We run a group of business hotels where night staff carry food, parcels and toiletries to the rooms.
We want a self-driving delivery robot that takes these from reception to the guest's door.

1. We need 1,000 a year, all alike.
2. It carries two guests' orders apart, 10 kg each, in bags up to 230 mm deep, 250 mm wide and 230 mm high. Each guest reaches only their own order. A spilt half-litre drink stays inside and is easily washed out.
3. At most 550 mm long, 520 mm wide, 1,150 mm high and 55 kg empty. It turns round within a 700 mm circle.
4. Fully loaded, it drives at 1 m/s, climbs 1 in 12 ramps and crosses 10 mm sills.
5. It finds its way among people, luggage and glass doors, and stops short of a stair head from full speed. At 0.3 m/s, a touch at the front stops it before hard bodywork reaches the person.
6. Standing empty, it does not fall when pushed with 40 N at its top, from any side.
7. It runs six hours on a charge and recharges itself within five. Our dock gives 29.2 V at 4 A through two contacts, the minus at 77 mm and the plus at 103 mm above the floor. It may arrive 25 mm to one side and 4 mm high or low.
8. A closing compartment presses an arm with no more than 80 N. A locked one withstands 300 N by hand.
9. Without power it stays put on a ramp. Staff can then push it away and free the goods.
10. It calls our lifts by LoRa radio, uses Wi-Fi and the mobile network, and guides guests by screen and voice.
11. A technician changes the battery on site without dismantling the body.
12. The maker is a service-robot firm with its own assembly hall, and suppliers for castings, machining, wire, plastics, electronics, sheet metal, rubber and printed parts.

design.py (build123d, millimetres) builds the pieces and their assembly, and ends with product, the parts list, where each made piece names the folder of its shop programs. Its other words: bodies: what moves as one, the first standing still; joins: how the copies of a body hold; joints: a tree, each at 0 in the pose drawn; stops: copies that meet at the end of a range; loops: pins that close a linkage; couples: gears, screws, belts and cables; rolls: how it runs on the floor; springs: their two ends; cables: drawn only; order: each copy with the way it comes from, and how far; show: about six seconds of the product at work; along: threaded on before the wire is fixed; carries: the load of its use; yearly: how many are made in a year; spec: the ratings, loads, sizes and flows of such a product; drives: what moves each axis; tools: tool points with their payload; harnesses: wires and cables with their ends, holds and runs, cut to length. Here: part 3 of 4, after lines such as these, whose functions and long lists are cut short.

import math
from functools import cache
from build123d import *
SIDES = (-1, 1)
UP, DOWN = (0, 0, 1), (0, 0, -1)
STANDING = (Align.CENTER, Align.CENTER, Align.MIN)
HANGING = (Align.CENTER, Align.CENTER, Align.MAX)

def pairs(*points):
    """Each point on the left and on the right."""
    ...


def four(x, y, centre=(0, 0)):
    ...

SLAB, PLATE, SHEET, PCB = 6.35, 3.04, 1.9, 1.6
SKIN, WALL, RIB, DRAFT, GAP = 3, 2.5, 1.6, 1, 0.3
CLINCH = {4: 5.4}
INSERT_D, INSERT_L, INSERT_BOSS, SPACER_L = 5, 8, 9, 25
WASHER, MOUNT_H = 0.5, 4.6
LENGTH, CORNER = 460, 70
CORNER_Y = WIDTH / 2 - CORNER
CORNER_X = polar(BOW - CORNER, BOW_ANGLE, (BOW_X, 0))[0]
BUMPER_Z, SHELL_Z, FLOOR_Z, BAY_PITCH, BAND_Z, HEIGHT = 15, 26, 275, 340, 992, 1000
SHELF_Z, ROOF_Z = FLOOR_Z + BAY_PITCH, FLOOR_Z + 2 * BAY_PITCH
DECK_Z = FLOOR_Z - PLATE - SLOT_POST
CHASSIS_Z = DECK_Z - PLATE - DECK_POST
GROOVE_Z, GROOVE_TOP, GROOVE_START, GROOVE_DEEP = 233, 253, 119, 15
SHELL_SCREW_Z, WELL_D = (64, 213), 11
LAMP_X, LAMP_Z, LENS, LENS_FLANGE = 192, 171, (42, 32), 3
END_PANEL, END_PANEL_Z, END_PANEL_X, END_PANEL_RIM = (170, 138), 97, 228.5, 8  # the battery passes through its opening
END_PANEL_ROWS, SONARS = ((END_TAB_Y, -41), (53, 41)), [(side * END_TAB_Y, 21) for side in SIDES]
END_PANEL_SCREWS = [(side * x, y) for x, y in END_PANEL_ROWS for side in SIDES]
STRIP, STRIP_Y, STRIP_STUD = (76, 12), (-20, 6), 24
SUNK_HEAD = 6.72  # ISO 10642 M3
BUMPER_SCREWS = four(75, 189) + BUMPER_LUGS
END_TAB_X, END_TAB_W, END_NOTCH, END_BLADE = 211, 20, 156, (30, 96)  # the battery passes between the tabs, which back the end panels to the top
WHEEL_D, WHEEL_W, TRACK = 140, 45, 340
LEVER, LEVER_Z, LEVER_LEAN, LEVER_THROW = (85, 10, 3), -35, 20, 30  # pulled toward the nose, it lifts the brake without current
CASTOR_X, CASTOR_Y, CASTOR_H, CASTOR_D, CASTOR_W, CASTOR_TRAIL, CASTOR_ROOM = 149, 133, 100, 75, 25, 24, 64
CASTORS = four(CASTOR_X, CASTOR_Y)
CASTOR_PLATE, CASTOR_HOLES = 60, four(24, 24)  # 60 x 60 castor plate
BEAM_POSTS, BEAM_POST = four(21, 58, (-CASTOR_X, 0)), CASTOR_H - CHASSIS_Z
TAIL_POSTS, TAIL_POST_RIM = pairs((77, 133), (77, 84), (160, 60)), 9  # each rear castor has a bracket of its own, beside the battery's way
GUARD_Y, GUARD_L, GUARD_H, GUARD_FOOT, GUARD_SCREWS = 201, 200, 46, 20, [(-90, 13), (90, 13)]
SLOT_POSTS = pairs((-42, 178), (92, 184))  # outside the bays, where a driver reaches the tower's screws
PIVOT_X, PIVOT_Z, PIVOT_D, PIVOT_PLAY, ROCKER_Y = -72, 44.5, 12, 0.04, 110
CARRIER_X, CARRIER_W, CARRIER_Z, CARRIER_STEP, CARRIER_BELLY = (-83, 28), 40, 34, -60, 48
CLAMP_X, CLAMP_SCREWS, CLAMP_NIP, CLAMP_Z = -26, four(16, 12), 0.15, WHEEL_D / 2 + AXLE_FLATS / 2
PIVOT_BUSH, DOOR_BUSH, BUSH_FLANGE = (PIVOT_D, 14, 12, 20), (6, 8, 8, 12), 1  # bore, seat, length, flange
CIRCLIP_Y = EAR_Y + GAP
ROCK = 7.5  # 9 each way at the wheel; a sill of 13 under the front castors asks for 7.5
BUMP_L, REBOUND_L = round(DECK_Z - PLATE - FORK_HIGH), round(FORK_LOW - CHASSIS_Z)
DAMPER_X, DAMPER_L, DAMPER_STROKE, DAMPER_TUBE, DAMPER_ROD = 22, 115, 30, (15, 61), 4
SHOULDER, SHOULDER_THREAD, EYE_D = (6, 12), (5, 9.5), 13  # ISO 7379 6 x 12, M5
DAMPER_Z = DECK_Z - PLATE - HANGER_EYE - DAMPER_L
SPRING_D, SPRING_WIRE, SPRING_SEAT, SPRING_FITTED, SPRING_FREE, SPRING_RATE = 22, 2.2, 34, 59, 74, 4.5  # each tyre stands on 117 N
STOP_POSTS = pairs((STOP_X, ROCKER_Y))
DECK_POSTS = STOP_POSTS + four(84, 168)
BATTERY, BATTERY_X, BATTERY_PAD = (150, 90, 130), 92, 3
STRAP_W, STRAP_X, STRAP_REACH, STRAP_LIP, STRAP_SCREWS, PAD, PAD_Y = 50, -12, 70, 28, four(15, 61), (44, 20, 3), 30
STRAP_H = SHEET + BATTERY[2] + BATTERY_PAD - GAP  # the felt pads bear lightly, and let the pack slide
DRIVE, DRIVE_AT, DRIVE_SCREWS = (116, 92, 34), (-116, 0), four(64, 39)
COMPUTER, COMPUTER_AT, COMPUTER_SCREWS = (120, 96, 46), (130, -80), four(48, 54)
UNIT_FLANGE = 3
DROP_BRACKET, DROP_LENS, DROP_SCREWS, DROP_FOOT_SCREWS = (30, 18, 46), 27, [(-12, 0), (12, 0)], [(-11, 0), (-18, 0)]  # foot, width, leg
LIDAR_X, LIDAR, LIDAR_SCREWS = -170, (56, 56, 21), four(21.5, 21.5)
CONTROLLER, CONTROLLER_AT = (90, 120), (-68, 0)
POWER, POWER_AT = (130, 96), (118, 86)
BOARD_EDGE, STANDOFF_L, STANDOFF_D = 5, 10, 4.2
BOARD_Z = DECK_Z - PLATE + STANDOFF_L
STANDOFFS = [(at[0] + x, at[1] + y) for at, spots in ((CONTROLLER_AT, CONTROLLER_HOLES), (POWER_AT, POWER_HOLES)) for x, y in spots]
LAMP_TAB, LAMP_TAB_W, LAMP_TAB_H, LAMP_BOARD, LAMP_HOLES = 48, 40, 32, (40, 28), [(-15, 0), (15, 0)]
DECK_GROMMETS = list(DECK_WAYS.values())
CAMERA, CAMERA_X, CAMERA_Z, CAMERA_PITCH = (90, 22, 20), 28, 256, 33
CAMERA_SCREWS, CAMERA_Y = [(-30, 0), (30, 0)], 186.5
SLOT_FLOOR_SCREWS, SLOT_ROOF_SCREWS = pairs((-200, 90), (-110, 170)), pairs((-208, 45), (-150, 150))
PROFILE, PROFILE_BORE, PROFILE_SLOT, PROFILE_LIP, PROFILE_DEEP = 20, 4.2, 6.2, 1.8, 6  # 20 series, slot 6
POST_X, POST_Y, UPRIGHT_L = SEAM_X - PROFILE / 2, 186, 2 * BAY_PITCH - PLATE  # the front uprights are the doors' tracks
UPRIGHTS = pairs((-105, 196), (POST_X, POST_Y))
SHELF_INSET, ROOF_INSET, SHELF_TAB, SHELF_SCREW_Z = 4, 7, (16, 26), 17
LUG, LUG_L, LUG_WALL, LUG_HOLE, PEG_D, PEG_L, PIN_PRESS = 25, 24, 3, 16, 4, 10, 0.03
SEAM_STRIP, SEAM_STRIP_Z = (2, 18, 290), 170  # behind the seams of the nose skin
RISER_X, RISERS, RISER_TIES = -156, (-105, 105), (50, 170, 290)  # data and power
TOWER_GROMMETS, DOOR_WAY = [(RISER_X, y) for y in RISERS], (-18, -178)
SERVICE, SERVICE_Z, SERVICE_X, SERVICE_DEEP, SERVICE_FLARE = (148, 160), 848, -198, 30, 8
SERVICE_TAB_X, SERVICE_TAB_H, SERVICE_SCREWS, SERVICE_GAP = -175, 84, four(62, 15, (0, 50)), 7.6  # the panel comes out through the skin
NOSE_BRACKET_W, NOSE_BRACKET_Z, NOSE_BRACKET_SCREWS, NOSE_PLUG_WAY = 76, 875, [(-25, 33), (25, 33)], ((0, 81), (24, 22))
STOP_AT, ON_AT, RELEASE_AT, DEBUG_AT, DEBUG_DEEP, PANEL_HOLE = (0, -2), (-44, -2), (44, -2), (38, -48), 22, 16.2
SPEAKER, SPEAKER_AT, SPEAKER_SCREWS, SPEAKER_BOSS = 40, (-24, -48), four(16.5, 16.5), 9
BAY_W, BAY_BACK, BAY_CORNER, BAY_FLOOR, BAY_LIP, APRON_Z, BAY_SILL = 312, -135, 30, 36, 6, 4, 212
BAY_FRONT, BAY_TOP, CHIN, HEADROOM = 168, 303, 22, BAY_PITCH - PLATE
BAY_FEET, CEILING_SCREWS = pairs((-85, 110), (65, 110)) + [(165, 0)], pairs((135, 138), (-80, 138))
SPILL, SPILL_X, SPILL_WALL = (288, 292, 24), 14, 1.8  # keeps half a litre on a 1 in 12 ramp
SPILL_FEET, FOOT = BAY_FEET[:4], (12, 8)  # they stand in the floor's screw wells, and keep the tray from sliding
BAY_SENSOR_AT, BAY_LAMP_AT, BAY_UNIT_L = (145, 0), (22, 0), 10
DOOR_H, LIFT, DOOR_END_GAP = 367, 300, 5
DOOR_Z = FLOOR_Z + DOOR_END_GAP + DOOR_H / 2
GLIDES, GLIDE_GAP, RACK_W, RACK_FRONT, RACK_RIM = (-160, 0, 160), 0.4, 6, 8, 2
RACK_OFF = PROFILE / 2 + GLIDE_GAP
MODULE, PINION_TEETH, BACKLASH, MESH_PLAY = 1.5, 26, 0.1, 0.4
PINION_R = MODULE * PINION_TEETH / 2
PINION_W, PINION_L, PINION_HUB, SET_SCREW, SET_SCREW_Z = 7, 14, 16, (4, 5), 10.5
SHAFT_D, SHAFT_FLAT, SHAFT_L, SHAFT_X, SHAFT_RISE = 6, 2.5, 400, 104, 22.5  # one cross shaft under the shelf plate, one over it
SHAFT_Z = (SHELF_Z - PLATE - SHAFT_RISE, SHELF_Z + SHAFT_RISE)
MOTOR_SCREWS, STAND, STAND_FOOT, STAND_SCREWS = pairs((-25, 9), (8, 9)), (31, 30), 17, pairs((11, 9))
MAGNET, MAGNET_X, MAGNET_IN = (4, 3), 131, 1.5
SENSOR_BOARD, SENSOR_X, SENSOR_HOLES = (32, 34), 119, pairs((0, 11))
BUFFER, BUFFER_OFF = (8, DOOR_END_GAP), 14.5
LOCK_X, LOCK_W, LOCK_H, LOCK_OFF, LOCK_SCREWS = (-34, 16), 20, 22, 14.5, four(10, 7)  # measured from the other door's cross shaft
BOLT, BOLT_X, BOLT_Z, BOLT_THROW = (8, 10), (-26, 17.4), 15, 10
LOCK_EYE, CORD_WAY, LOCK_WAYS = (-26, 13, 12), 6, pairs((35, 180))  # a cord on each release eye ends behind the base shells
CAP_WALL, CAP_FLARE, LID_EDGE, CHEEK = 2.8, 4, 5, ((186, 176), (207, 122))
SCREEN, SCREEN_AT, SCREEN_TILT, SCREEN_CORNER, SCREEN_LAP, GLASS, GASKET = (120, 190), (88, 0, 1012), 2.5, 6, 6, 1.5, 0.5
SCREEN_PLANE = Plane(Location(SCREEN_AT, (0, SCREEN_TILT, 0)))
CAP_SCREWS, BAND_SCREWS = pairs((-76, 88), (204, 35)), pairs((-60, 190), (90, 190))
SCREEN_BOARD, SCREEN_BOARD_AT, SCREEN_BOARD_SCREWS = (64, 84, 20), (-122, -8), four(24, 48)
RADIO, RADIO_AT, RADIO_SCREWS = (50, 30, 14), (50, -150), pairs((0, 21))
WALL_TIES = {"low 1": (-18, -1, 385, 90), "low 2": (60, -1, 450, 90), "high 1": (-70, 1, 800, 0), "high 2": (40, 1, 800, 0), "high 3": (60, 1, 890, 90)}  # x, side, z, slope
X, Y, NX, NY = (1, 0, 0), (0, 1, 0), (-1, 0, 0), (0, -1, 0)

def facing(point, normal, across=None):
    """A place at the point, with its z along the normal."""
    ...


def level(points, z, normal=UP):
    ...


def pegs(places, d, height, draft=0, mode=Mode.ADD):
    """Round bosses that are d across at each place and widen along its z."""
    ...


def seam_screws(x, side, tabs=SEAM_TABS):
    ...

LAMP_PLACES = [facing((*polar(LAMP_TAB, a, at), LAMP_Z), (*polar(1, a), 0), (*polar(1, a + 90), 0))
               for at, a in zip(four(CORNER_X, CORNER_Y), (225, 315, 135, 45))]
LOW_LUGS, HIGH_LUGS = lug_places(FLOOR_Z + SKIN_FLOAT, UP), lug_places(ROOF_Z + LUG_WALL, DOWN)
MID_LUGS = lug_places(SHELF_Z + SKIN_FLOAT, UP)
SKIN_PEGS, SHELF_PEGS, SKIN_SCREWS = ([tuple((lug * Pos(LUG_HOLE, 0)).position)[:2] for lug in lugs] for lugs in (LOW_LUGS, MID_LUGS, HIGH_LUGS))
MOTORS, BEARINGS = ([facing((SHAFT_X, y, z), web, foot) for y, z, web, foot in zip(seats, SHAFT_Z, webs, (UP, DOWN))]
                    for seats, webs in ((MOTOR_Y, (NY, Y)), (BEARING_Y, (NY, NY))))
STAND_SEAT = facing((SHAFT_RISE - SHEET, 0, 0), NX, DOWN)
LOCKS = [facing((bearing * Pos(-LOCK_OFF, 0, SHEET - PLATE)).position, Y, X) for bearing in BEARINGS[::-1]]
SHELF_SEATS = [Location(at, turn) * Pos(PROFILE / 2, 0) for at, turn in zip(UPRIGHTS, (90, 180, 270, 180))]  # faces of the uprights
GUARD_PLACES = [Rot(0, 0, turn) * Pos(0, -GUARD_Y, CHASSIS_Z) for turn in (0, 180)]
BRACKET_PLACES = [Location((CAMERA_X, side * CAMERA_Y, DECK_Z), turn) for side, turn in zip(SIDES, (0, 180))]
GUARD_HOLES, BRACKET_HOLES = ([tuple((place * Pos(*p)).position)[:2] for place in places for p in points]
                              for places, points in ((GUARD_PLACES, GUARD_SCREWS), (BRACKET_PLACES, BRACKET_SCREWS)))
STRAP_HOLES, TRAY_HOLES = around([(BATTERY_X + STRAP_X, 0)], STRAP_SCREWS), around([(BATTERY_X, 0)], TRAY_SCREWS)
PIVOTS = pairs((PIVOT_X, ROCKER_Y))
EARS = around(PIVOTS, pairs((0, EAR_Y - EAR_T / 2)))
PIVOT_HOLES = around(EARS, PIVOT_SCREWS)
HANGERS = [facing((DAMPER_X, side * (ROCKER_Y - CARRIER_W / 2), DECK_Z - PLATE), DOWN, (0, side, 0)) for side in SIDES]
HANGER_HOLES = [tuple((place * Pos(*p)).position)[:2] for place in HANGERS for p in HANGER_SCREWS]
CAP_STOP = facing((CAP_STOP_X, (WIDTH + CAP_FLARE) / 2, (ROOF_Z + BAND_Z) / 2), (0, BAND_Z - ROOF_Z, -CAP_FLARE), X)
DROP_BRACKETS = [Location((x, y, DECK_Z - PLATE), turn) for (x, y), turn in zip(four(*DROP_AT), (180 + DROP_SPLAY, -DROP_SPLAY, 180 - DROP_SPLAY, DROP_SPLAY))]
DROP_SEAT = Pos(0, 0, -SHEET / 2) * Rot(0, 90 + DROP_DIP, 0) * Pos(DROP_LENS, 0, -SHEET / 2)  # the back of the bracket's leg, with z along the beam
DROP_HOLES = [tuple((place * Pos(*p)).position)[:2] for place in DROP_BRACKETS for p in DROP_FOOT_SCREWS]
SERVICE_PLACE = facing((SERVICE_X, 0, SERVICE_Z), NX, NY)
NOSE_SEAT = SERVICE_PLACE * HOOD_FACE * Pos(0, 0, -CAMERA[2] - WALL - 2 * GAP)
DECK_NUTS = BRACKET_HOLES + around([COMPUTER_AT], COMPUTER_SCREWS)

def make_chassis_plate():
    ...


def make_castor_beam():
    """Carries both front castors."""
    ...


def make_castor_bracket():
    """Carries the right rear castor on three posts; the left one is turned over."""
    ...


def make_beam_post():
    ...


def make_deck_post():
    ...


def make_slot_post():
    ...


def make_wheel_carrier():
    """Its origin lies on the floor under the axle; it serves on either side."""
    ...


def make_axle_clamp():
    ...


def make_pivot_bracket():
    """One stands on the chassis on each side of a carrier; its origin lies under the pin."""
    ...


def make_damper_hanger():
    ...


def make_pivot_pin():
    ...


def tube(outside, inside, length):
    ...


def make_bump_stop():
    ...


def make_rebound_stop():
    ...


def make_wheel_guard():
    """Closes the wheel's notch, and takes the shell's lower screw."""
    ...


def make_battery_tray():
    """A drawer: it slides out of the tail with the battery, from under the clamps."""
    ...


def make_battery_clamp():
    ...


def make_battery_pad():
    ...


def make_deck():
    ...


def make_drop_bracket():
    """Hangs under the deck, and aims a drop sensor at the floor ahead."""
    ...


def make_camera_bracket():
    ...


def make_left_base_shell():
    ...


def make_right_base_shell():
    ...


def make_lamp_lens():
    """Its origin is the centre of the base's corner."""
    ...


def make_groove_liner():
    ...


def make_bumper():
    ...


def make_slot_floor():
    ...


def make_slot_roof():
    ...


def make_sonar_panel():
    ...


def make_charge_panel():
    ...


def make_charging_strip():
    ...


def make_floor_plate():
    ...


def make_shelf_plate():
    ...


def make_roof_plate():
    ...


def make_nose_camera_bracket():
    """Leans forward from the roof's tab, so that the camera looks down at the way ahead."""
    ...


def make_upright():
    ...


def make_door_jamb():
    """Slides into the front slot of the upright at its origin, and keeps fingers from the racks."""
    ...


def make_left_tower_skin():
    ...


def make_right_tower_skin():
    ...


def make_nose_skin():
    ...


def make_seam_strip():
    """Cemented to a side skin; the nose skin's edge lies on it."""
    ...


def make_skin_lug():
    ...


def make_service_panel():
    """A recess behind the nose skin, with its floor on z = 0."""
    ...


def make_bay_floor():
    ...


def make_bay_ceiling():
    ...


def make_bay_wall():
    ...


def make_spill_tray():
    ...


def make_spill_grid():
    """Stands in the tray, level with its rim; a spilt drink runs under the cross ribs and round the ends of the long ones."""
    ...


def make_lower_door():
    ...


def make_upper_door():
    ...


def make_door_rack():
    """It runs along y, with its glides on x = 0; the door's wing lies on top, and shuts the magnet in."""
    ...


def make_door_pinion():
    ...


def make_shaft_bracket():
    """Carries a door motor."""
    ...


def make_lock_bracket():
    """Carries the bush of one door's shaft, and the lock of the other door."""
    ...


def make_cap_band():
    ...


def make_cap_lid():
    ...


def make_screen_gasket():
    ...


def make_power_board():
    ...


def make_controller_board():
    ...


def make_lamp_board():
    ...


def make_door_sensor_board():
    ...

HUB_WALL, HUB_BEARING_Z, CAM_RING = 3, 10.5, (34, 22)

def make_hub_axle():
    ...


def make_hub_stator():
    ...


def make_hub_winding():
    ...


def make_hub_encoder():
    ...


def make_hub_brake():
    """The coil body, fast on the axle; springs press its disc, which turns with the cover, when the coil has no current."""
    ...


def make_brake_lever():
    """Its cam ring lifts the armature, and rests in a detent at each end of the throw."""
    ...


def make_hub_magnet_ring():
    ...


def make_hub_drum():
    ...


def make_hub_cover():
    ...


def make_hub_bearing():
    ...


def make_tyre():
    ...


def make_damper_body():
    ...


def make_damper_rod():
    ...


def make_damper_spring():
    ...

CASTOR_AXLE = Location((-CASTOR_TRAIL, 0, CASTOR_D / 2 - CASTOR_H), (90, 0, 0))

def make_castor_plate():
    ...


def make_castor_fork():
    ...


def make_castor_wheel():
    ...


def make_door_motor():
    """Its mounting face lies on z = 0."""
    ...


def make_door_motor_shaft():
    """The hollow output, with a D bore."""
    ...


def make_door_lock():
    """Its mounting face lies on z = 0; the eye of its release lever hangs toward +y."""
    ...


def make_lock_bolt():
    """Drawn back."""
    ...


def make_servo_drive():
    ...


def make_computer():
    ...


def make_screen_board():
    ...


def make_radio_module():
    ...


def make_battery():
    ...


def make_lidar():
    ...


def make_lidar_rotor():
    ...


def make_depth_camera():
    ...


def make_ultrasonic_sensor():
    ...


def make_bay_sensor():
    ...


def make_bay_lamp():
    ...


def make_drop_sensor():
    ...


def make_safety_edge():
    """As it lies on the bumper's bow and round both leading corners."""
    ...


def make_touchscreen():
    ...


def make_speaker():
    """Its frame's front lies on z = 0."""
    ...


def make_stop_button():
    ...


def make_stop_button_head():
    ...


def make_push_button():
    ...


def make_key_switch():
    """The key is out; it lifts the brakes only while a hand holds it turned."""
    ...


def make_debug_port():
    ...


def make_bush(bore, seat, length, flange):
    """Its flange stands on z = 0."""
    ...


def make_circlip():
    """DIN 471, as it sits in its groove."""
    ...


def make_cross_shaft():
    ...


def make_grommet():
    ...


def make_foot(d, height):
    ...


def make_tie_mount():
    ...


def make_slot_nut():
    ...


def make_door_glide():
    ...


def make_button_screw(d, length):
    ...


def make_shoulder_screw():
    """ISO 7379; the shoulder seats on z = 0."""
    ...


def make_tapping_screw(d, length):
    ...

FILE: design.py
def make_sunk_screw(d, length, head=0):
    """A set screw, ISO 4026, or with a head a countersunk screw, ISO 10642."""
    with BuildPart() as screw:
        Cylinder(d / 2, length, align=HANGING)
        if head:
            Cone(d / 2, head / 2, (head - d) / 2, align=HANGING)
        with BuildSketch():
            RegularPolygon(1, 6, major_radius=False)
        extrude(amount=-1.6, mode=Mode.SUBTRACT)
    return screw.part


def make_nut(d, flats, height):
    with BuildPart() as nut:
        with BuildSketch():
            RegularPolygon(flats / 2, 6, major_radius=False)
            Circle(d / 2, mode=Mode.SUBTRACT)
        extrude(amount=height)
    return nut.part


def make_clinch_nut(d):
    body, height = {4: (7.9, 2)}[d]
    with BuildPart() as nut:
        Cylinder(body / 2, height, align=STANDING)
        Cylinder(CLINCH[d] / 2, 0.9, align=HANGING)
        Hole(d / 2)
    return nut.part


def make_pin(d, length):
    with BuildPart() as pin:
        Cylinder(d / 2, length, align=STANDING)
        chamfer(pin.edges().filter_by(GeomType.CIRCLE), 0.05 * d)
    return pin.part


def make_hex_spacer():
    """Its tapped end stands on z = 0."""
    with BuildPart() as spacer:
        with BuildSketch():
            RegularPolygon(3.5, 6, major_radius=False)
        extrude(amount=SPACER_L)
        pegs([Pos(0, 0, SPACER_L)], 4, 6)
        pegs([Pos(0, 0)], 4, 10, mode=Mode.SUBTRACT)
    return spacer.part


def make_insert():
    with BuildPart() as insert:
        Cylinder(INSERT_D / 2, INSERT_L, align=HANGING)
        Hole(2)
    return insert.part


# ---------------------------------------------------------------- places

def on(places, points, z=0, normal=UP):
    """The points of a pattern, on each of the places."""
    return [place * spot for place in places for spot in level(points, z, normal)]


def copies(piece, places):
    return [place * piece for place in places]


def on_pivots(off):
    """Both ends of both pivots, so far from the rocker's middle."""
    return [facing((x, y + side * off, PIVOT_Z), (0, side, 0), X) for x, y in PIVOTS for side in SIDES]


def flat_way(z):
    """Where a cross shaft's flat points, near the nose, for its pinions to mesh."""
    turn = math.remainder(z - DOOR_Z, math.pi * MODULE) / PINION_R
    return (-math.cos(turn), 0, math.sin(turn))


UNDER_CHASSIS = CHASSIS_Z - SLAB
UNDER_DECK, UNDER_FLOOR, UNDER_SHELF, UNDER_ROOF = (z - PLATE for z in (DECK_Z, FLOOR_Z, SHELF_Z, ROOF_Z))
WHEELS = [facing((0, side * TRACK / 2, WHEEL_D / 2), (0, side, 0), X) for side in SIDES]
BRAKES, LEVERS = ([facing(wheel.position, Plane(wheel).z_dir, Vector(UP).rotate(Axis.Y, -lean)) for wheel in WHEELS] for lean in (LEVER_LEAN + LEVER_THROW / 2, LEVER_LEAN))
CARRIERS = level(pairs((0, ROCKER_Y)), 0)
DAMPERS = level(pairs((DAMPER_X, ROCKER_Y - (CARRIER_W + SHOULDER[1]) / 2)), DAMPER_Z)
DAMPER_PINS = [damper * facing((0, side * SHOULDER[1] / 2, z), (0, -side, 0)) for damper, side in zip(DAMPERS, SIDES) for z in (0, DAMPER_L)]
CASTOR_PLACES = [Location((x, y, CASTOR_H), 180) for x, y in CASTORS]
END_PANELS = [facing((end * END_PANEL_X, 0, END_PANEL_Z), (end, 0, 0), (0, end, 0)) for end in SIDES]
STRIPS, STUDS, RING_LUG = on(END_PANELS[1:], [(0, y) for y in STRIP_Y]), [(-STRIP_STUD, 0), (STRIP_STUD, 0)], 0.8
SONAR_PLACES, DROP_PLACES = on(END_PANELS, SONARS), [bracket * DROP_SEAT for bracket in DROP_BRACKETS]
DRIVE_PLACE, COMPUTER_PLACE, LIDAR_PLACE = Pos(*DRIVE_AT, CHASSIS_Z), Pos(*COMPUTER_AT, DECK_Z), Pos(LIDAR_X, 0, DECK_Z)
STRAPS = [Location((BATTERY_X + STRAP_X, 0, CHASSIS_Z), turn) for turn in (180, 0)]
BATTERY_PLACE = Pos(BATTERY_X, 0, CHASSIS_Z + SHEET)
CAMERAS = [facing((CAMERA_X, side * CAMERA_Y, CAMERA_Z), (0, side, 0), X) for side in SIDES] + [NOSE_SEAT]
STOP_PLACES, ON_PLACE, RELEASE_PLACE = [SERVICE_PLACE * Pos(*STOP_AT), CAP_STOP], SERVICE_PLACE * Pos(*ON_AT), SERVICE_PLACE * Pos(*RELEASE_AT)
SPEAKER_PLACE = SERVICE_PLACE * Pos(*SPEAKER_AT, -WALL - SPEAKER_BOSS)
BAYS = (FLOOR_Z, SHELF_Z)
BAY_PLACES = [Pos(0, 0, z) for z in BAYS]
TRAYS = on(BAY_PLACES, [(SPILL_X, 0)], BAY_FLOOR)
BAY_SENSORS, BAY_LAMPS = (on(BAY_PLACES, [at], BAY_TOP, DOWN) for at in (BAY_SENSOR_AT, BAY_LAMP_AT))
DOOR_PLACE = Pos(0, 0, DOOR_Z)
BOLTS_OUT = (BOLT_THROW, 0)
TRACKS = [facing((POST_X, side * (POST_Y + lane * PROFILE / 2), DOOR_Z), (0, side * lane, 0), X) for lane in SIDES for side in SIDES]
RACKS = [track * Pos(0, 0, GLIDE_GAP) for track in TRACKS]
MAGNETS = [rack * facing((MAGNET_X - POST_X, end * (DOOR_H / 2 - MAGNET_IN), RACK_W - MAGNET[0] / 2 - 0.1), (0, -end, 0)) for rack, end in zip(RACKS, (1, 1, -1, -1))]
PINIONS = [facing((SHAFT_X, side * (POST_Y + lane * (RACK_OFF + RACK_W / 2) + PINION_W / 2), z), (0, -side, 0), flat_way(z)) for lane, z in zip(SIDES, SHAFT_Z) for side in SIDES]
SENSORS = level([(SENSOR_X, -POST_Y)], FLOOR_Z) + level([(SENSOR_X, POST_Y)], UNDER_ROOF, DOWN)
BUFFERS = [(POST_X, side * (POST_Y + lane * BUFFER_OFF)) for lane in SIDES for side in SIDES]
SHELF_NUTS = [seat * facing((0, 0, UNDER_SHELF + SHELF_SCREW_Z), X, Y) for seat in SHELF_SEATS]
SCREEN_BOARD_PLACE, RADIO_PLACE = Pos(*SCREEN_BOARD_AT, ROOF_Z), Pos(*RADIO_AT, ROOF_Z)
MOUNTS = [(y, z + up) for z in BAYS for y in RISERS for up in RISER_TIES]
WALL_MOUNTS = [facing((x, side * (BAY_W / 2 + SKIN), z), (0, side, 0), UP if slope else X) for x, side, z, slope in WALL_TIES.values()]
CAP_SPACERS = level(CAP_SCREWS, ROOF_Z) + level(BAND_SCREWS, ROOF_Z + CAP_WALL)
ORIGIN = [(0, 0)]

if __name__ == "__main__":
    m3, m4, m5_short, m5, m6, m6_long = (make_button_screw(*size) for size in ((3, 6), (4, 8), (5, 8), (5, 12), (6, 12), (6, 16)))
    nut, tapping, set_screw = make_clinch_nut(4), make_tapping_screw(3.5, 13), make_sunk_screw(*SET_SCREW)
    assembly = Compound(children=[
        Pos(0, 0, UNDER_CHASSIS) * make_chassis_plate(),  # Chassis plate-1
        Location() * make_bumper(),  # Bumper-1
        Location() * make_safety_edge(),  # Safety edge-1
        *copies(make_beam_post(), level(BEAM_POSTS + TAIL_POSTS, CHASSIS_Z)),  # Beam post
        Pos(-CASTOR_X, 0, CASTOR_H) * make_castor_beam(),  # Castor beam-1
        *copies(make_castor_bracket(), level(ORIGIN, CASTOR_H + SLAB, DOWN) + level(ORIGIN, CASTOR_H)),  # Castor bracket
        *copies(make_castor_plate(), CASTOR_PLACES),  # Castor plate
        *copies(make_castor_fork(), CASTOR_PLACES),  # Castor fork
        *copies(make_castor_wheel(), CASTOR_PLACES),  # Castor wheel
        *copies(make_pivot_bracket(), level(EARS, CHASSIS_Z)),  # Pivot bracket
        *copies(make_pivot_pin(), on_pivots(0)[::2]),  # Pivot pin
        *copies(make_circlip(), on_pivots(CIRCLIP_Y)),  # Pivot circlip
        *copies(make_wheel_carrier(), CARRIERS),  # Wheel carrier
        *copies(make_axle_clamp(), on(CARRIERS, ORIGIN, CLAMP_Z)),  # Axle clamp
        *copies(make_damper_hanger(), HANGERS),  # Damper hanger
        *copies(make_damper_body(), DAMPERS),  # Damper body
        *copies(make_damper_rod(), DAMPERS),  # Damper rod
        *copies(make_damper_spring(), on(DAMPERS, ORIGIN, SPRING_SEAT)),  # Damper spring
        *copies(make_bush(*PIVOT_BUSH), on_pivots(CARRIER_W / 2)),  # Pivot bush
        *copies(make_bump_stop(), level(STOP_POSTS, UNDER_DECK - BUMP_L)),  # Bump stop
        *copies(make_rebound_stop(), level(STOP_POSTS, CHASSIS_Z)),  # Rebound stop
        *copies(make_hub_axle(), WHEELS),  # Hub motor axle
        *copies(make_hub_stator(), WHEELS),  # Hub motor stator
        *copies(make_hub_winding(), WHEELS),  # Hub motor winding
        *copies(make_hub_encoder(), WHEELS),  # Hub motor encoder
        *copies(make_hub_brake(), BRAKES),  # Hub motor brake
        *copies(make_brake_lever(), LEVERS),  # Brake release lever
        *copies(make_hub_magnet_ring(), WHEELS),  # Hub motor rotor
        *copies(make_hub_drum(), WHEELS),  # Hub motor drum
        *copies(make_hub_cover(), WHEELS),  # Hub motor cover
        *copies(make_hub_bearing(), [wheel * facing((0, 0, side * HUB_BEARING_Z), (0, 0, side)) for wheel in WHEELS for side in SIDES]),  # Hub motor bearing
        *copies(make_tyre(), WHEELS),  # Tyre
        *copies(make_wheel_guard(), GUARD_PLACES),  # Wheel guard
        END_PANELS[0] * make_sonar_panel(),  # Sonar panel-1
        END_PANELS[1] * make_charge_panel(),  # Charge panel-1
        *copies(make_charging_strip(), STRIPS),  # Charging strip
        *copies(make_ultrasonic_sensor(), SONAR_PLACES),  # Ultrasonic sensor
        *copies(make_drop_bracket(), DROP_BRACKETS),  # Drop bracket
        *copies(make_drop_sensor(), DROP_PLACES),  # Drop sensor
        DRIVE_PLACE * make_servo_drive(),  # Servo drive-1
        Pos(BATTERY_X, 0, CHASSIS_Z) * make_battery_tray(),  # Battery tray-1
        BATTERY_PLACE * make_battery(),  # Battery-1

        *copies(make_battery_clamp(), STRAPS),  # Battery clamp
        *copies(make_battery_pad(), on(STRAPS, [(0, PAD_Y)], STRAP_H, DOWN)),  # Battery pad
        *copies(make_deck_post(), level(DECK_POSTS, CHASSIS_Z)),  # Deck post
        Pos(0, 0, UNDER_DECK) * make_deck(),  # Deck-1
        *copies(make_slot_post(), level(SLOT_POSTS, DECK_Z)),  # Slot post
        LIDAR_PLACE * make_lidar(),  # Lidar-1
        LIDAR_PLACE * make_lidar_rotor(),  # Lidar rotor-1
        Location() * make_slot_floor(),  # Slot floor-1
        Location() * make_slot_roof(),  # Slot roof-1
        COMPUTER_PLACE * make_computer(),  # Computer-1
        Pos(*CONTROLLER_AT, BOARD_Z) * make_controller_board(),  # Controller board-1
        Pos(*POWER_AT, BOARD_Z) * make_power_board(),  # Power board-1
        *copies(make_lamp_board(), on(LAMP_PLACES, ORIGIN, WASHER)),  # Lamp board
        *copies(make_camera_bracket(), BRACKET_PLACES),  # Camera bracket
        Location() * make_nose_camera_bracket(),  # Nose camera bracket-1
        *copies(make_depth_camera(), CAMERAS),  # Depth camera
        Location() * make_left_base_shell(),  # Left base shell-1
        Location() * make_right_base_shell(),  # Right base shell-1
        *copies(make_lamp_lens(), [Pos(x, y, LAMP_Z) * Rot(180 * (y > 0), 180 * (x < 0), 0) for x, y in four(CORNER_X, CORNER_Y)]),  # Lamp lens
        *copies(make_groove_liner(), [Location(), Pos(0, 0, GROOVE_Z + GROOVE_TOP) * Rot(180, 0, 0)]),  # Groove liner
        Pos(0, 0, UNDER_FLOOR) * make_floor_plate(),  # Floor plate-1
        Pos(0, 0, UNDER_SHELF) * make_shelf_plate(),  # Shelf plate-1
        Pos(0, 0, UNDER_ROOF) * make_roof_plate(),  # Roof plate-1
        *copies(make_upright(), level(UPRIGHTS, FLOOR_Z)),  # Upright
        *copies(make_door_jamb(), [facing((x, y, FLOOR_Z + UPRIGHT_L / 2), (0, 0, y), X) for x, y in UPRIGHTS if x > 0]),  # Door jamb
        *copies(make_bay_floor(), BAY_PLACES),  # Bay floor
        *copies(make_bay_wall(), BAY_PLACES),  # Bay wall
        *copies(make_bay_ceiling(), BAY_PLACES),  # Bay ceiling
        *copies(make_bay_sensor(), BAY_SENSORS),  # Bay sensor
        *copies(make_bay_lamp(), BAY_LAMPS),  # Bay lamp
        *copies(make_spill_tray(), TRAYS),  # Spill tray
        *copies(make_spill_grid(), on(TRAYS, ORIGIN, SPILL_WALL)),  # Spill grid
        *copies(make_foot(*FOOT), on(BAY_PLACES, SPILL_FEET, BAY_FLOOR)),  # Tray foot
        DOOR_PLACE * make_lower_door(),  # Lower door-1
        DOOR_PLACE * make_upper_door(),  # Upper door-1
        *copies(make_door_rack(), RACKS),  # Door rack
        *copies(make_door_glide(), on(TRACKS, [(0, y) for y in GLIDES])),  # Door glide
        *copies(make_pin(*MAGNET), MAGNETS),  # Door magnet
        *copies(make_shaft_bracket(), MOTORS),  # Shaft bracket
        *copies(make_lock_bracket(), BEARINGS),  # Lock bracket
        *copies(make_door_lock(), LOCKS),  # Door lock
        *copies(make_lock_bolt(), [lock * Pos(out, 0) for lock, out in zip(LOCKS, BOLTS_OUT)]),  # Door lock bolt
        *copies(make_bush(*DOOR_BUSH), on(BEARINGS, ORIGIN, SHEET)),  # Door bush
        *copies(make_door_motor(), MOTORS),  # Door motor
        *copies(make_door_motor_shaft(), [facing(motor.position, Plane(motor).z_dir, flat_way(z)) for motor, z in zip(MOTORS, SHAFT_Z)]),  # Door motor shaft
        *copies(make_cross_shaft(), [facing((SHAFT_X, 0, z), Y, flat_way(z)) for z in SHAFT_Z]),  # Cross shaft
        *copies(make_door_pinion(), PINIONS),  # Door pinion
        *copies(make_door_sensor_board(), on(SENSORS, ORIGIN, WASHER)),  # Door sensor board
        *copies(make_foot(*BUFFER), level(BUFFERS, FLOOR_Z, DOWN) + level(BUFFERS, UNDER_ROOF)),  # Door buffer
        SERVICE_PLACE * make_service_panel(),  # Service panel-1
        *copies(make_stop_button(), STOP_PLACES),  # Emergency stop button
        *copies(make_stop_button_head(), STOP_PLACES),  # Emergency stop head
        ON_PLACE * make_push_button(),  # Push button-1
        RELEASE_PLACE * make_key_switch(),  # Release key switch-1
        SERVICE_PLACE * Pos(*DEBUG_AT) * make_debug_port(),  # Debug port-1
        SPEAKER_PLACE * make_speaker(),  # Speaker-1
        SCREEN_BOARD_PLACE * make_screen_board(),  # Screen computer-1
        RADIO_PLACE * make_radio_module(),  # Radio module-1
        Location() * make_left_tower_skin(),  # Left tower skin-1
        Location() * make_right_tower_skin(),  # Right tower skin-1
        Location() * make_nose_skin(),  # Nose skin-1
        *copies(make_skin_lug(), LOW_LUGS + HIGH_LUGS + MID_LUGS),  # Skin lug
        *copies(make_seam_strip(), [facing((0, 0, z + SEAM_STRIP_Z), (0, 0, side), X) for side in SIDES for z in BAYS]),  # Seam strip
        Location() * make_cap_band(),  # Cap band-1
        Location() * make_cap_lid(),  # Cap lid-1
        SCREEN_PLANE.location * Pos(0, 0, -GLASS - GASKET) * make_screen_gasket(),  # Screen gasket-1
        SCREEN_PLANE.location * make_touchscreen(),  # Touchscreen-1
        *copies(make_grommet(), level(DECK_GROMMETS, DECK_Z) + level(TOWER_GROMMETS + [DOOR_WAY], FLOOR_Z)),  # Base grommet
        *copies(make_grommet(), level(TOWER_GROMMETS, SHELF_Z) + level(TOWER_GROMMETS, ROOF_Z) + level(LOCK_WAYS, SHELF_Z)),  # Tower grommet
        *copies(make_tie_mount(), [facing((BAY_BACK - SKIN, y, z), NX, UP) for y, z in MOUNTS] + WALL_MOUNTS),  # Tie mount
        *copies(m6, on(CASTOR_PLACES, CASTOR_HOLES, -2, DOWN)),  # Castor screw
        *copies(m6_long, level(BEAM_POSTS + TAIL_POSTS, CASTOR_H + SLAB)),  # Beam screw
        *copies(m5, level(PIVOT_HOLES, UNDER_CHASSIS, DOWN)),  # Pivot screw
        *copies(set_screw, level(EARS, PIVOT_Z + (PIVOT_D - PIVOT_PLAY) / 2 + SET_SCREW[1])),  # Pivot set screw
        *copies(m4, level(BUMPER_SCREWS, UNDER_CHASSIS - SKIN, DOWN)),  # Bumper screw
        *copies(m6_long, on(CARRIERS, CLAMP_SCREWS, CLAMP_Z + SLAB)),  # Clamp screw
        *copies(make_shoulder_screw(), DAMPER_PINS),  # Damper screw
        *copies(m4, level(HANGER_HOLES, DECK_Z)),  # Hanger screw
        *copies(m6_long, level(DECK_POSTS + BEAM_POSTS + TAIL_POSTS, UNDER_CHASSIS, DOWN)),  # Post screw
        *copies(m6, level(DECK_POSTS, DECK_Z)),  # Deck screw
        *copies(m6, level(SLOT_POSTS, UNDER_DECK, DOWN) + level(SLOT_POSTS, FLOOR_Z)),  # Tower screw
        *copies(m4, level(GUARD_HOLES + STRAP_HOLES, CHASSIS_Z + SHEET) + on([DRIVE_PLACE], DRIVE_SCREWS, UNIT_FLANGE)),  # Chassis screw
        *copies(m4, level(TRAY_HOLES, CHASSIS_Z + SHEET)),  # Battery screw
        *copies(nut, level(DECK_NUTS, UNDER_DECK, DOWN)),  # Deck nut
        *copies(m4, level(BRACKET_HOLES, DECK_Z + SHEET) + on([COMPUTER_PLACE], COMPUTER_SCREWS, UNIT_FLANGE)),  # Bracket screw
        *copies(make_pin(4, 12), on(STRIPS, STUDS, SHEET, DOWN)),  # Strip stud
        *copies(make_nut(4, 7, 2.2), on(STRIPS, STUDS, -WALL, DOWN) + on(STRIPS, STUDS[1:], -WALL - 2.2 - RING_LUG, DOWN)),  # Strip nut
        *copies(m4, on(END_PANELS, END_PANEL_SCREWS, END_TAB_X - END_PANEL_X + WALL)),  # Panel screw
        *copies(m3, on(DROP_PLACES, DROP_SCREWS, SHEET)),  # Drop sensor screw
        *copies(m3, level(DROP_HOLES, DECK_Z) + on([SERVICE_PLACE], NOSE_BRACKET_SCREWS, SERVICE_X - SERVICE_TAB_X + SHEET)),  # Sensor bracket screw
        *copies(m3, on([LIDAR_PLACE], LIDAR_SCREWS, -PLATE, DOWN)),  # Lidar screw
        *copies(tapping, level(SLOT_FLOOR_SCREWS, UNDER_DECK, DOWN)),  # Slot floor screw
        *copies(tube(STANDOFF_D, 3, STANDOFF_L), level(STANDOFFS, UNDER_DECK)),  # Standoff
        *copies(m3, level(STANDOFFS, BOARD_Z + PCB)),  # Board screw
        *copies(tube(7, 3.2, WASHER), on(LAMP_PLACES, LAMP_HOLES) + on(SENSORS, SENSOR_HOLES)),  # Board washer
        *copies(m3, on(LAMP_PLACES, LAMP_HOLES, WASHER + PCB) + on(SENSORS, SENSOR_HOLES, WASHER + PCB)),  # Small board screw
        *copies(m3, on(CAMERAS, CAMERA_SCREWS, -SHEET, DOWN)),  # Camera screw
        *copies(nut, [facing((0, side * (y - SHEET), z), (0, -side, 0)) for side in SIDES for z, y in zip(SHELL_SCREW_Z, (GUARD_Y, CAMERA_Y))]),  # Shell nut
        *copies(m4, [facing((0, side * (y + WALL), z), (0, side, 0)) for side in SIDES for z, y in zip(SHELL_SCREW_Z, (GUARD_Y, CAMERA_Y))]),  # Shell screw
        *copies(make_sunk_screw(3, 8, SUNK_HEAD), [screw for side in SIDES for screw in seam_screws(LENGTH / 2, side)]),  # Seam screw
        *copies(make_insert(), level(SLOT_ROOF_SCREWS, UNDER_FLOOR - SPACER_L)),  # Slot roof insert
        *copies(make_hex_spacer(), level(SLOT_ROOF_SCREWS, UNDER_FLOOR, DOWN)),  # Slot roof spacer
        *copies(m4, level(SLOT_ROOF_SCREWS, FLOOR_Z)),  # Slot roof screw
        *copies(m5, level(UPRIGHTS, UNDER_FLOOR, DOWN) + level(UPRIGHTS, ROOF_Z)),  # Upright screw
        *copies(make_slot_nut(), SHELF_NUTS),  # Slot nut
        *copies(m5_short, on(SHELF_NUTS, ORIGIN, PLATE)),  # Shelf screw
        *copies(make_sunk_screw(3, 12, SUNK_HEAD), on(RACKS, [(0, y) for y in GLIDES], RACK_W + SKIN)),  # Door screw
        *copies(m3, on(MOTORS, MOTOR_SCREWS, SHEET)),  # Motor screw
        *copies(m3, on([place * STAND_SEAT for place in MOTORS], STAND_SCREWS) + on([place * STAND_SEAT for place in BEARINGS], STAND_SCREWS, PLATE - SHEET)),  # Shaft bracket screw
        *copies(make_button_screw(3, 25), on(LOCKS, LOCK_SCREWS, LOCK_H)),  # Lock screw
        *copies(set_screw, [pinion * facing((SHAFT_FLAT + SET_SCREW[1], 0, SET_SCREW_Z), X) for pinion in PINIONS]),  # Set screw
        *copies(nut, level(BAY_FEET, UNDER_FLOOR, DOWN)),  # Floor nut
        *copies(nut, level(BAY_FEET, UNDER_SHELF, DOWN)),  # Shelf nut
        *copies(m4, on(BAY_PLACES, BAY_FEET, WALL)),  # Bay screw
        *copies(nut, on(BAY_PLACES, CEILING_SCREWS, BAY_PITCH)),  # Ceiling nut
        *copies(m4, on(BAY_PLACES, CEILING_SCREWS, HEADROOM - WALL, DOWN)),  # Ceiling screw
        *copies(make_nut(16, 18, 3), on([SERVICE_PLACE], [STOP_AT, ON_AT, RELEASE_AT, DEBUG_AT], -WALL, DOWN) + on([CAP_STOP], ORIGIN, -CAP_WALL, DOWN)),  # Panel nut
        *copies(make_tapping_screw(2.9, 9.5), on([SPEAKER_PLACE], SPEAKER_SCREWS, -1, DOWN)),  # Speaker screw
        *copies(nut, on([SERVICE_PLACE], SERVICE_SCREWS, SERVICE_X - SERVICE_TAB_X - PLATE, DOWN)),  # Service nut
        *copies(m4, on([SERVICE_PLACE], SERVICE_SCREWS, SERVICE_X - SERVICE_TAB_X + WALL)),  # Service screw
        *copies(m3, on([SCREEN_BOARD_PLACE], SCREEN_BOARD_SCREWS, UNIT_FLANGE) + on([RADIO_PLACE], RADIO_SCREWS, UNIT_FLANGE)),  # Roof screw
        *copies(make_pin(PEG_D, PEG_L), level(SKIN_PEGS, UNDER_FLOOR) + level(SHELF_PEGS, UNDER_SHELF)),  # Skin peg
        *copies(nut, level(SKIN_SCREWS, UNDER_ROOF, DOWN)),  # Roof nut
        *copies(m4, level(SKIN_SCREWS, ROOF_Z + LUG_WALL)),  # Skin screw
        *copies(make_insert(), on(CAP_SPACERS, ORIGIN, SPACER_L, DOWN)),  # Cap insert
        *copies(make_hex_spacer(), CAP_SPACERS),  # Cap spacer
        *copies(m4, level(BAND_SCREWS, ROOF_Z, DOWN)),  # Band screw
        *copies(m4, level(CAP_SCREWS, UNDER_ROOF, DOWN)),  # Cap screw
    ])


# ---------------------------------------------------------------- product

def named(piece, *numbers):
    return [f"{piece}-{n}" for n in numbers]


def lot(piece, count, k=1):
    """The kth lot of that many copies."""
    return named(piece, *range(count * (k - 1) + 1, count * k + 1))


def made(material, finish, *names):
    return {name: {"folder": name.lower().replace(" ", "_"), "material": material, "finish": finish} for name in names}


def bought(what, *names, **more):
    return {name: {"bought": what, **more} for name in names}


def tapped(d, points, z0, z1, male=False):
    return [{"male": male, "d": d, "pitch": {3: 0.5, 4: 0.7, 5: 0.8, 16: 1}[d], "from": [x, y, z0], "to": [x, y, z1]} for x, y in points]


def put(names, way=None, travel=30):
    names = [names] if isinstance(names, str) else names
    return {"put": names, "from": way, "travel": travel} if way else {"put": names}


def route(names, *path):
    return put(names) | {"path": path}


def group(name, *steps):
    return {"group": name, "steps": steps}


def normal(place, sign=1):
    return tuple(Plane(place).z_dir * sign)


def joined(how, names, others):
    others = [others] * len(names) if isinstance(others, str) else others
    return [[a, b, how] for a, b in zip(names, others)]


def hinge(name, parent, at, axis, **more):
    return {"name": name, "type": "hinge", "on": parent, "moves": name, "at": tuple(at), "axis": axis, **more}


def slide(name, parent, at, axis, **more):
    return hinge(name, parent, at, axis, **more) | {"type": "slide"}


HUB_MOTOR = "hub servo motor 5.5 inch, 24 V 150 W, 5 N m, with tyre, 6002-2RS bearings, 1024-line encoder and spring-applied brake 3.2 N m with hand release"
CASTOR = "apparatus swivel castor, top plate 60 x 60, 75 x 25 polyurethane, offset 24, 60 kg"
DOOR_MOTOR = "worm gear motor 12 V 50 rpm, 0.4 N m, self-locking, 46 x 32, hollow shaft with 6 mm D bore and slip clutch at 1 N m, with Hall encoder and suppression capacitors"  # a hand moves an unlocked door with 50 N
DOOR_LOCK = "solenoid bolt lock 12 V 4 W, locked without current, bolt 8 x 10, throw 10, holds 500 N, with return spring and release lever"
DAMPER = f"coil-over oil damper, {DAMPER_L} between eyes at mid stroke, stroke {DAMPER_STROKE}, 0.4 N s/mm, with spring {SPRING_RATE} N/mm, free length {SPRING_FREE}"
SCANNER = "2D lidar scanner 25 m, 10 Hz, 5 V 2 W, with brushless motor and encoder"
STOP_BUTTON = "one-piece emergency stop button M16, 2 NC contacts, 3 A, solder tabs"
WHITE, GREY, DARK = "#f1f1ee plastic", "#a9aab3 plastic", "#1d2026 plastic"
STEEL = "mild steel S235"

pieces = {
    **made(STEEL, "black paint", "Chassis plate", "Deck"),
    **made(STEEL, "white paint", "Floor plate"),
    **made("aluminium 5052-H32", "aluminium", "Shelf plate", "Roof plate"),
    **made(STEEL, "zinc steel", "Castor beam", "Castor bracket", "Pivot bracket", "Axle clamp", "Damper hanger", "Drop bracket", "Nose camera bracket",
           "Battery tray", "Battery clamp", "Shaft bracket", "Lock bracket"),
    **made(STEEL, "black paint", "Wheel guard", "Camera bracket"),
    **made("stainless steel 303", "stainless steel", "Pivot pin"),
    **made("aluminium 6061-T6", "aluminium", "Wheel carrier"),
    **made("aluminium 6063-T6", "aluminium", "Upright", "Skin lug"),
    **made("free-cutting steel 11SMnPb30", "zinc steel", "Beam post", "Deck post", "Slot post"),
    **made("rubber NR", "black rubber", "Bump stop", "Rebound stop"),
    **made("felt", "dark grey felt", "Battery pad"),
    **made("foam", "black foam", "Screen gasket"),
    **made("brass C260", "nickel", "Charging strip"),
    **made("brass C360", "brass", "Door pinion"),
    **made("acetal (POM)", "white plastic", "Door rack"),
    **made("ABS", WHITE, "Left base shell", "Right base shell", "Bay floor", "Bay wall", "Bay ceiling", "Cap band", "Cap lid"),
    **made("ABS", GREY, "Left tower skin", "Right tower skin", "Nose skin", "Lower door", "Upper door", "Door jamb", "Seam strip", "Groove liner"),
    **made("ABS", DARK, "Bumper", "Slot floor", "Slot roof", "Service panel"),
    **made("ABS V0", DARK, "Sonar panel", "Charge panel"),
    **made("PC", "#dff1ff plastic", "Lamp lens"),
    **made("ABS", "#d9dadc plastic", "Spill tray", "Spill grid"),
    **made("FR4", "green", "Power board", "Controller board", "Lamp board", "Door sensor board"),
    **bought(HUB_MOTOR, "Hub motor axle", material="steel", finish="blackened steel", grams=90),
    **bought(HUB_MOTOR, "Hub motor stator", material="electrical steel", finish="steel", grams=700),
    **bought(HUB_MOTOR, "Hub motor winding", material="copper", finish="copper", grams=320),
    **bought(HUB_MOTOR, "Hub motor encoder", material="FR4", finish="green plastic", grams=8),
    **bought(HUB_MOTOR, "Hub motor brake", material="steel", finish="zinc steel", grams=400),
    **bought(HUB_MOTOR, "Brake release lever", material="steel", finish="red paint", grams=28),
    **bought(HUB_MOTOR, "Hub motor rotor", material="steel", finish="nickel", grams=315),
    **bought(HUB_MOTOR, "Hub motor drum", material="aluminium", finish="aluminium", grams=255),
    **bought(HUB_MOTOR, "Hub motor cover", material="aluminium", finish="aluminium", grams=105),
    **bought(HUB_MOTOR, "Hub motor bearing", material="steel", finish="steel", grams=30),
    **bought(HUB_MOTOR, "Tyre", material="rubber", finish="black rubber", grams=220),
    **bought(CASTOR, "Castor plate", material="zinc steel", finish="zinc steel", grams=86),
    **bought(CASTOR, "Castor fork", material="zinc steel", finish="zinc steel", grams=125),
    **bought(CASTOR, "Castor wheel", material="polyurethane on PA6", finish="grey", grams=87),
    **bought(DAMPER, "Damper body", material="aluminium", finish="aluminium", grams=22),
    **bought(DAMPER, "Damper rod", material="steel", finish="steel", grams=38),
    **bought(DAMPER, "Damper spring", material="spring steel", finish="blackened spring steel", grams=16),
    **bought(DOOR_LOCK, "Door lock", material="zinc steel", finish="zinc steel", grams=85),
    **bought(DOOR_LOCK, "Door lock bolt", material="steel", finish="nickel", grams=27),
    **bought(DOOR_MOTOR, "Door motor", material="zinc alloy", finish="zinc alloy", grams=160, threads=tapped(3, MOTOR_SCREWS, 0, -5)),
    **bought(DOOR_MOTOR, "Door motor shaft", material="steel", finish="steel", grams=8),
    **bought(SCANNER, "Lidar", material="aluminium", finish="black plastic", grams=95, threads=tapped(3, LIDAR_SCREWS, 0, 5)),
    **bought(SCANNER, "Lidar rotor", material="PC", finish="black plastic", grams=25),
    **bought("LiFePO4 battery pack 25.6 V 15 Ah with BMS protection, thermistor and RS485 gauge", "Battery", material="ABS", finish="#1f5fb0 plastic", grams=3500),
    **bought("dual hub servo drive 24 V, 2 x 15 A, CANopen, with quick-stop input", "Servo drive", material="aluminium", finish="black paint", grams=480),
    **bought("fanless navigation computer 12 V 12 W with CAN", "Computer", material="aluminium", finish="dark grey paint", grams=850),
    **bought("Android screen computer 12 V 5 W with amplifier and Wi-Fi", "Screen computer", material="ABS", finish="dark grey plastic", grams=150),
    **bought("4G and LoRa radio module 5 V 1 W with built-in aerials", "Radio module", material="ABS", finish="black plastic", grams=35),
    **bought("depth camera, structured light, USB 5 V 1.5 W", "Depth camera", material="aluminium", finish="black plastic", grams=70, threads=tapped(3, CAMERA_SCREWS, 0, 6)),
    **bought("ultrasonic range sensor 5 V, RS485, in a rubber sleeve", "Ultrasonic sensor", material="rubber", finish="dark grey plastic", grams=12),
    **bought("time-of-flight drop sensor 5 V, range 1 m, open collector", "Drop sensor", material="ABS", finish="black plastic", grams=7, threads=tapped(3, DROP_SCREWS, 0, -6)),
    **bought("time-of-flight area sensor 5 V, 8 x 8 zones, RS485, in a rubber sleeve", "Bay sensor", material="rubber", finish="dark grey plastic", grams=5),
    **bought("LED courtesy lamp 12 V 0.5 W, in a rubber sleeve", "Bay lamp", material="rubber", finish="white plastic", grams=5),
    **bought("pressure-sensitive safety edge 9 x 20, 430 long, switches within 3 mm, self-adhesive, with 8k2 end resistor", "Safety edge", material="rubber", finish="black rubber", grams=60),
    **bought("touchscreen LCD 7 inch with cover glass, 3 W", "Touchscreen", material="glass", finish="#b5e9f2 plastic", grams=240),
    **bought("voice loudspeaker, 40 mm square frame, 4 ohm, 3 W", "Speaker", material="steel", finish="black paint", grams=38),
    **bought(STOP_BUTTON, "Emergency stop button", material="PA6", finish="yellow plastic", grams=10, threads=tapped(16, ORIGIN, -12, -0.5, True)),
    **bought(STOP_BUTTON, "Emergency stop head", material="PA6", finish="red plastic", grams=6),
    **bought("latching push button M16, 1 NO contact, 3 A, solder tabs", "Push button", material="stainless steel", finish="stainless steel", grams=16, threads=tapped(16, ORIGIN, -12, -0.5, True)),
    **bought("key switch M16, spring return, 1 NO contact, 3 A, solder tabs", "Release key switch", material="zinc alloy", finish="chrome", grams=24, threads=tapped(16, ORIGIN, -12, -0.5, True)),
    **bought("USB-C panel coupler M16", "Debug port", material="PA6", finish="black plastic", grams=12, threads=tapped(16, ORIGIN, -12, -0.5, True)),
    **bought("panel nut M16 x 1", "Panel nut", material="brass", finish="nickel", grams=2, threads=tapped(16, ORIGIN, 0, 3)),
    **bought("flanged plain bush 12 x 14 x 12, flange 20, plastic", "Pivot bush", material="filled pa6 with solid lubricant", finish="dark grey plastic", grams=1),
    **bought("flanged plain bush 6 x 8 x 8, flange 12, plastic", "Door bush", material="filled pa6 with solid lubricant", finish="dark grey plastic", grams=0.4),
    **bought("shaft circlip DIN 471 12 x 1, groove 11.5 x 1.1", "Pivot circlip", material="spring steel", finish="blackened spring steel", grams=0.5),
    **bought("rubber grommet 25 x 20 x 3", "Base grommet", "Tower grommet", material="rubber", finish="black rubber", grams=2),
    **bought("D shaft 6 x 400", "Cross shaft", material="stainless steel", finish="stainless steel", grams=86),
    **bought("T-slot glide for slot 6, acetal, with brass M3 thread", "Door glide", material="acetal (POM)", finish="black plastic", grams=1.5, threads=tapped(3, ORIGIN, GLIDE_GAP, -5.2)),
    **bought("slot nut M5 for slot 6, with spring ball", "Slot nut", material="zinc steel", finish="zinc steel", grams=2.5, threads=tapped(5, ORIGIN, -0.3, -5.3)),
    **bought("self-adhesive cable tie mount 19 x 19", "Tie mount", material="PA6", finish="white plastic", grams=0.7),
    **bought("hex spacer M4 x 25, male and female", "Slot roof spacer", "Cap spacer", material="brass", finish="nickel", grams=8.5,
             threads=tapped(4, ORIGIN, 0, 10) + tapped(4, ORIGIN, SPACER_L, SPACER_L + 6, True)),
    **bought("shoulder screw 6 x 12, M5, ISO 7379, 12.9, with nylon patch", "Damper screw", material="alloy steel 12.9", finish="blackened steel", grams=6.4, threads=tapped(5, ORIGIN, -2.4, -SHOULDER_THREAD[1], True)),
    **bought("FOOT 12x8", "Tray foot"),
    **bought("FOOT 8x5", "Door buffer"),
    **bought("MAGNET 4x3", "Door magnet"),
    **bought("ISO2338 4x10", "Skin peg"),
    **bought("CLINCH M4", "Service nut", "Deck nut", "Shell nut", "Floor nut", "Shelf nut", "Ceiling nut", "Roof nut"),
    **bought("STANDOFF M3x10", "Standoff"),
    **bought("STUD M4x12", "Strip stud"),
    **bought("ISO4035 M4", "Strip nut"),
    **bought("INSERT M4x8", "Slot roof insert", "Cap insert"),
    **bought("NYLON M3", "Board washer"),
    **bought("ISO4026 M4x5 with nylon patch", "Set screw", "Pivot set screw"),
    **bought("ISO7380 M3x6 with nylon patch", "Drop sensor screw", "Sensor bracket screw", "Lidar screw", "Board screw", "Small board screw", "Camera screw", "Motor screw", "Shaft bracket screw", "Roof screw"),
    **bought("ISO7380 M3x25 with nylon patch", "Lock screw"),
    **bought("ISO10642 M3x12 with nylon patch", "Door screw"),
    **bought("ISO10642 M3x8 with nylon patch", "Seam screw"),
    **bought("ISO7380 M4x8 with nylon patch", "Bumper screw", "Chassis screw", "Battery screw", "Bracket screw", "Hanger screw", "Bay screw", "Ceiling screw", "Skin screw", "Slot roof screw", "Band screw", "Cap screw"),
    **bought("ISO7380 M4x8 with nylon patch", "Shell screw", "Panel screw", "Service screw", finish="blackened steel"),
    **bought("ISO7380 M5x8 with nylon patch", "Shelf screw"),
    **bought("ISO7380 M5x12 with nylon patch", "Upright screw", "Pivot screw"),
    **bought("ISO7380 M6x12 with nylon patch", "Castor screw", "Deck screw", "Tower screw"),
    **bought("ISO7380 M6x16 with nylon patch", "Clamp screw", "Beam screw", "Post screw"),
    **bought("TAPPING 3.5x13", "Slot floor screw"),
    **bought("TAPPING 2.9x9.5", "Speaker screw"),
}

HANDS, LEVELS = {1: "left", 2: "right"}, {1: "lower", 2: "upper"}
SHELLS, SKINS = {1: "Left base shell-1", 2: "Right base shell-1"}, {1: "Left tower skin-1", 2: "Right tower skin-1", 3: "Nose skin-1"}


def hub_fixed(k):
    return [f"Hub motor {part}-{k}" for part in ("axle", "stator", "winding", "encoder", "brake")]


def hub_turning(k):
    return [f"Hub motor {part}-{k}" for part in ("rotor", "drum", "cover")] + [f"Tyre-{k}"] + lot("Hub motor bearing", 2, k)


bodies, joints, stops, couples, loops, springs, drives = {"frame": ["Chassis plate-1"], "lidar": ["Lidar rotor-1"]}, [], [], [], [], [], []

for k, hand in HANDS.items():
    rocker, wheel, damper, rod, release = (f"{hand} {part}" for part in ("rocker", "wheel", "damper", "damper rod", "brake release"))
    lever = [f"Brake release lever-{k}", f"Hub motor brake-{k}"]
    low, seat, collar, high = (tuple((DAMPERS[k - 1] * Pos(0, 0, z)).position) for z in (0, SPRING_SEAT, SPRING_SEAT + SPRING_FITTED, DAMPER_L))
    bodies[rocker] = [f"Wheel carrier-{k}", f"Axle clamp-{k}", f"Damper screw-{2 * k - 1}", *hub_fixed(k), *lot("Pivot bush", 2, k), *lot("Clamp screw", 4, k)]
    bodies |= {wheel: hub_turning(k), damper: [f"Damper body-{k}", f"Damper spring-{k}"], rod: [f"Damper rod-{k}"], release: lever[:1]}
    joints += [hinge(rocker, "frame", (*PIVOTS[k - 1], PIVOT_Z), Y, range=[-ROCK, ROCK]), hinge(wheel, rocker, WHEELS[k - 1].position, NY),
               hinge(damper, "frame", high, Y), slide(rod, damper, low, UP, range=[-DAMPER_STROKE / 2, DAMPER_STROKE / 2]),
               hinge(release, rocker, (LEVERS[k - 1] * Pos(0, 0, LEVER_Z)).position, NY, range=[0, LEVER_THROW], holds_by=lever)]
    loops += [{"between": [rod, rocker], "at": low, "axis": Y}]
    springs += [{"copy": f"Damper spring-{k}", "from": [rod, seat], "to": [damper, collar]}]
    stops += [{"joint": rocker, "at": at, "between": [f"Axle clamp-{k}", f"{stop} stop-{k}"]} for at, stop in ((-ROCK, "Bump"), (ROCK, "Rebound"))]
    stops += [{"joint": release, "at": at, "between": lever} for at in (0, LEVER_THROW)]
    drives += [{"joint": wheel, "by": [f"Hub motor stator-{k}", f"Hub motor rotor-{k}"], "rated": 5, "peak": 10, "speed": 820, "brake": True}]
for k, place in enumerate(CASTOR_PLACES, 1):
    swivel, wheel = f"castor swivel {k}", f"castor wheel {k}"
    bodies |= {swivel: [f"Castor fork-{k}"], wheel: [f"Castor wheel-{k}"]}
    joints += [hinge(swivel, "frame", place.position, UP), hinge(wheel, swivel, (place * CASTOR_AXLE).position, NY)]
for b, bay in LEVELS.items():
    door, shaft, lock, rack = f"{bay} door", f"{bay} door shaft", f"{bay} lock", f"Door rack-{2 * b}"
    unit, throw = [f"Door lock-{b}", f"Door lock bolt-{b}"], [-BOLTS_OUT[b - 1], BOLT_THROW - BOLTS_OUT[b - 1]]
    unlocked, shut = ({"after": {lock: throw[0]}}, {}) if BOLTS_OUT[b - 1] else ({}, {"after": {door: LIFT}})
    bodies[lock] = unit[1:]
    bodies[door] = [f"{door.capitalize()}-1", *lot("Door rack", 2, b), *lot("Door magnet", 2, b), *lot("Door glide", 6, b), *lot("Door screw", 6, b)]
    bodies[shaft] = [f"Cross shaft-{b}", f"Door motor shaft-{b}", *lot("Door pinion", 2, b), *lot("Set screw", 2, b)]
    joints += [slide(door, "frame", (POST_X, 0, DOOR_Z), UP, range=[0, LIFT], **unlocked), hinge(shaft, "frame", (SHAFT_X, 0, SHAFT_Z[b - 1]), NY),
               slide(lock, "frame", (LOCKS[b - 1] * Pos(0, 0, BOLT_Z)).position, X, range=throw, **shut)]
    stops += [{"joint": lock, "at": at, "between": unit} for at in throw]
    stops += [{"joint": door, "at": at, "between": [rack, f"Door buffer-{2 * b + n}"]} for at, n in ((0, 0), (LIFT, 4))]
    couples += [{"follows": shaft, "drive": door, "ratio": math.degrees(1 / PINION_R), "between": [f"Door pinion-{2 * b}", rack]}]
    drives += [{"joint": door, "by": [f"Door motor-{b}", f"Door motor shaft-{b}"], "rated": 18, "peak": 32, "speed": 100},
               {"joint": lock, "by": unit, "rated": 0.8, "peak": 0.8, "speed": 200}]
joints += [hinge("lidar", "frame", LIDAR_PLACE.position, UP)]
drives += [{"joint": "lidar", "by": ["Lidar-1", "Lidar rotor-1"], "rated": 0.002, "peak": 0.005, "speed": 3600}]
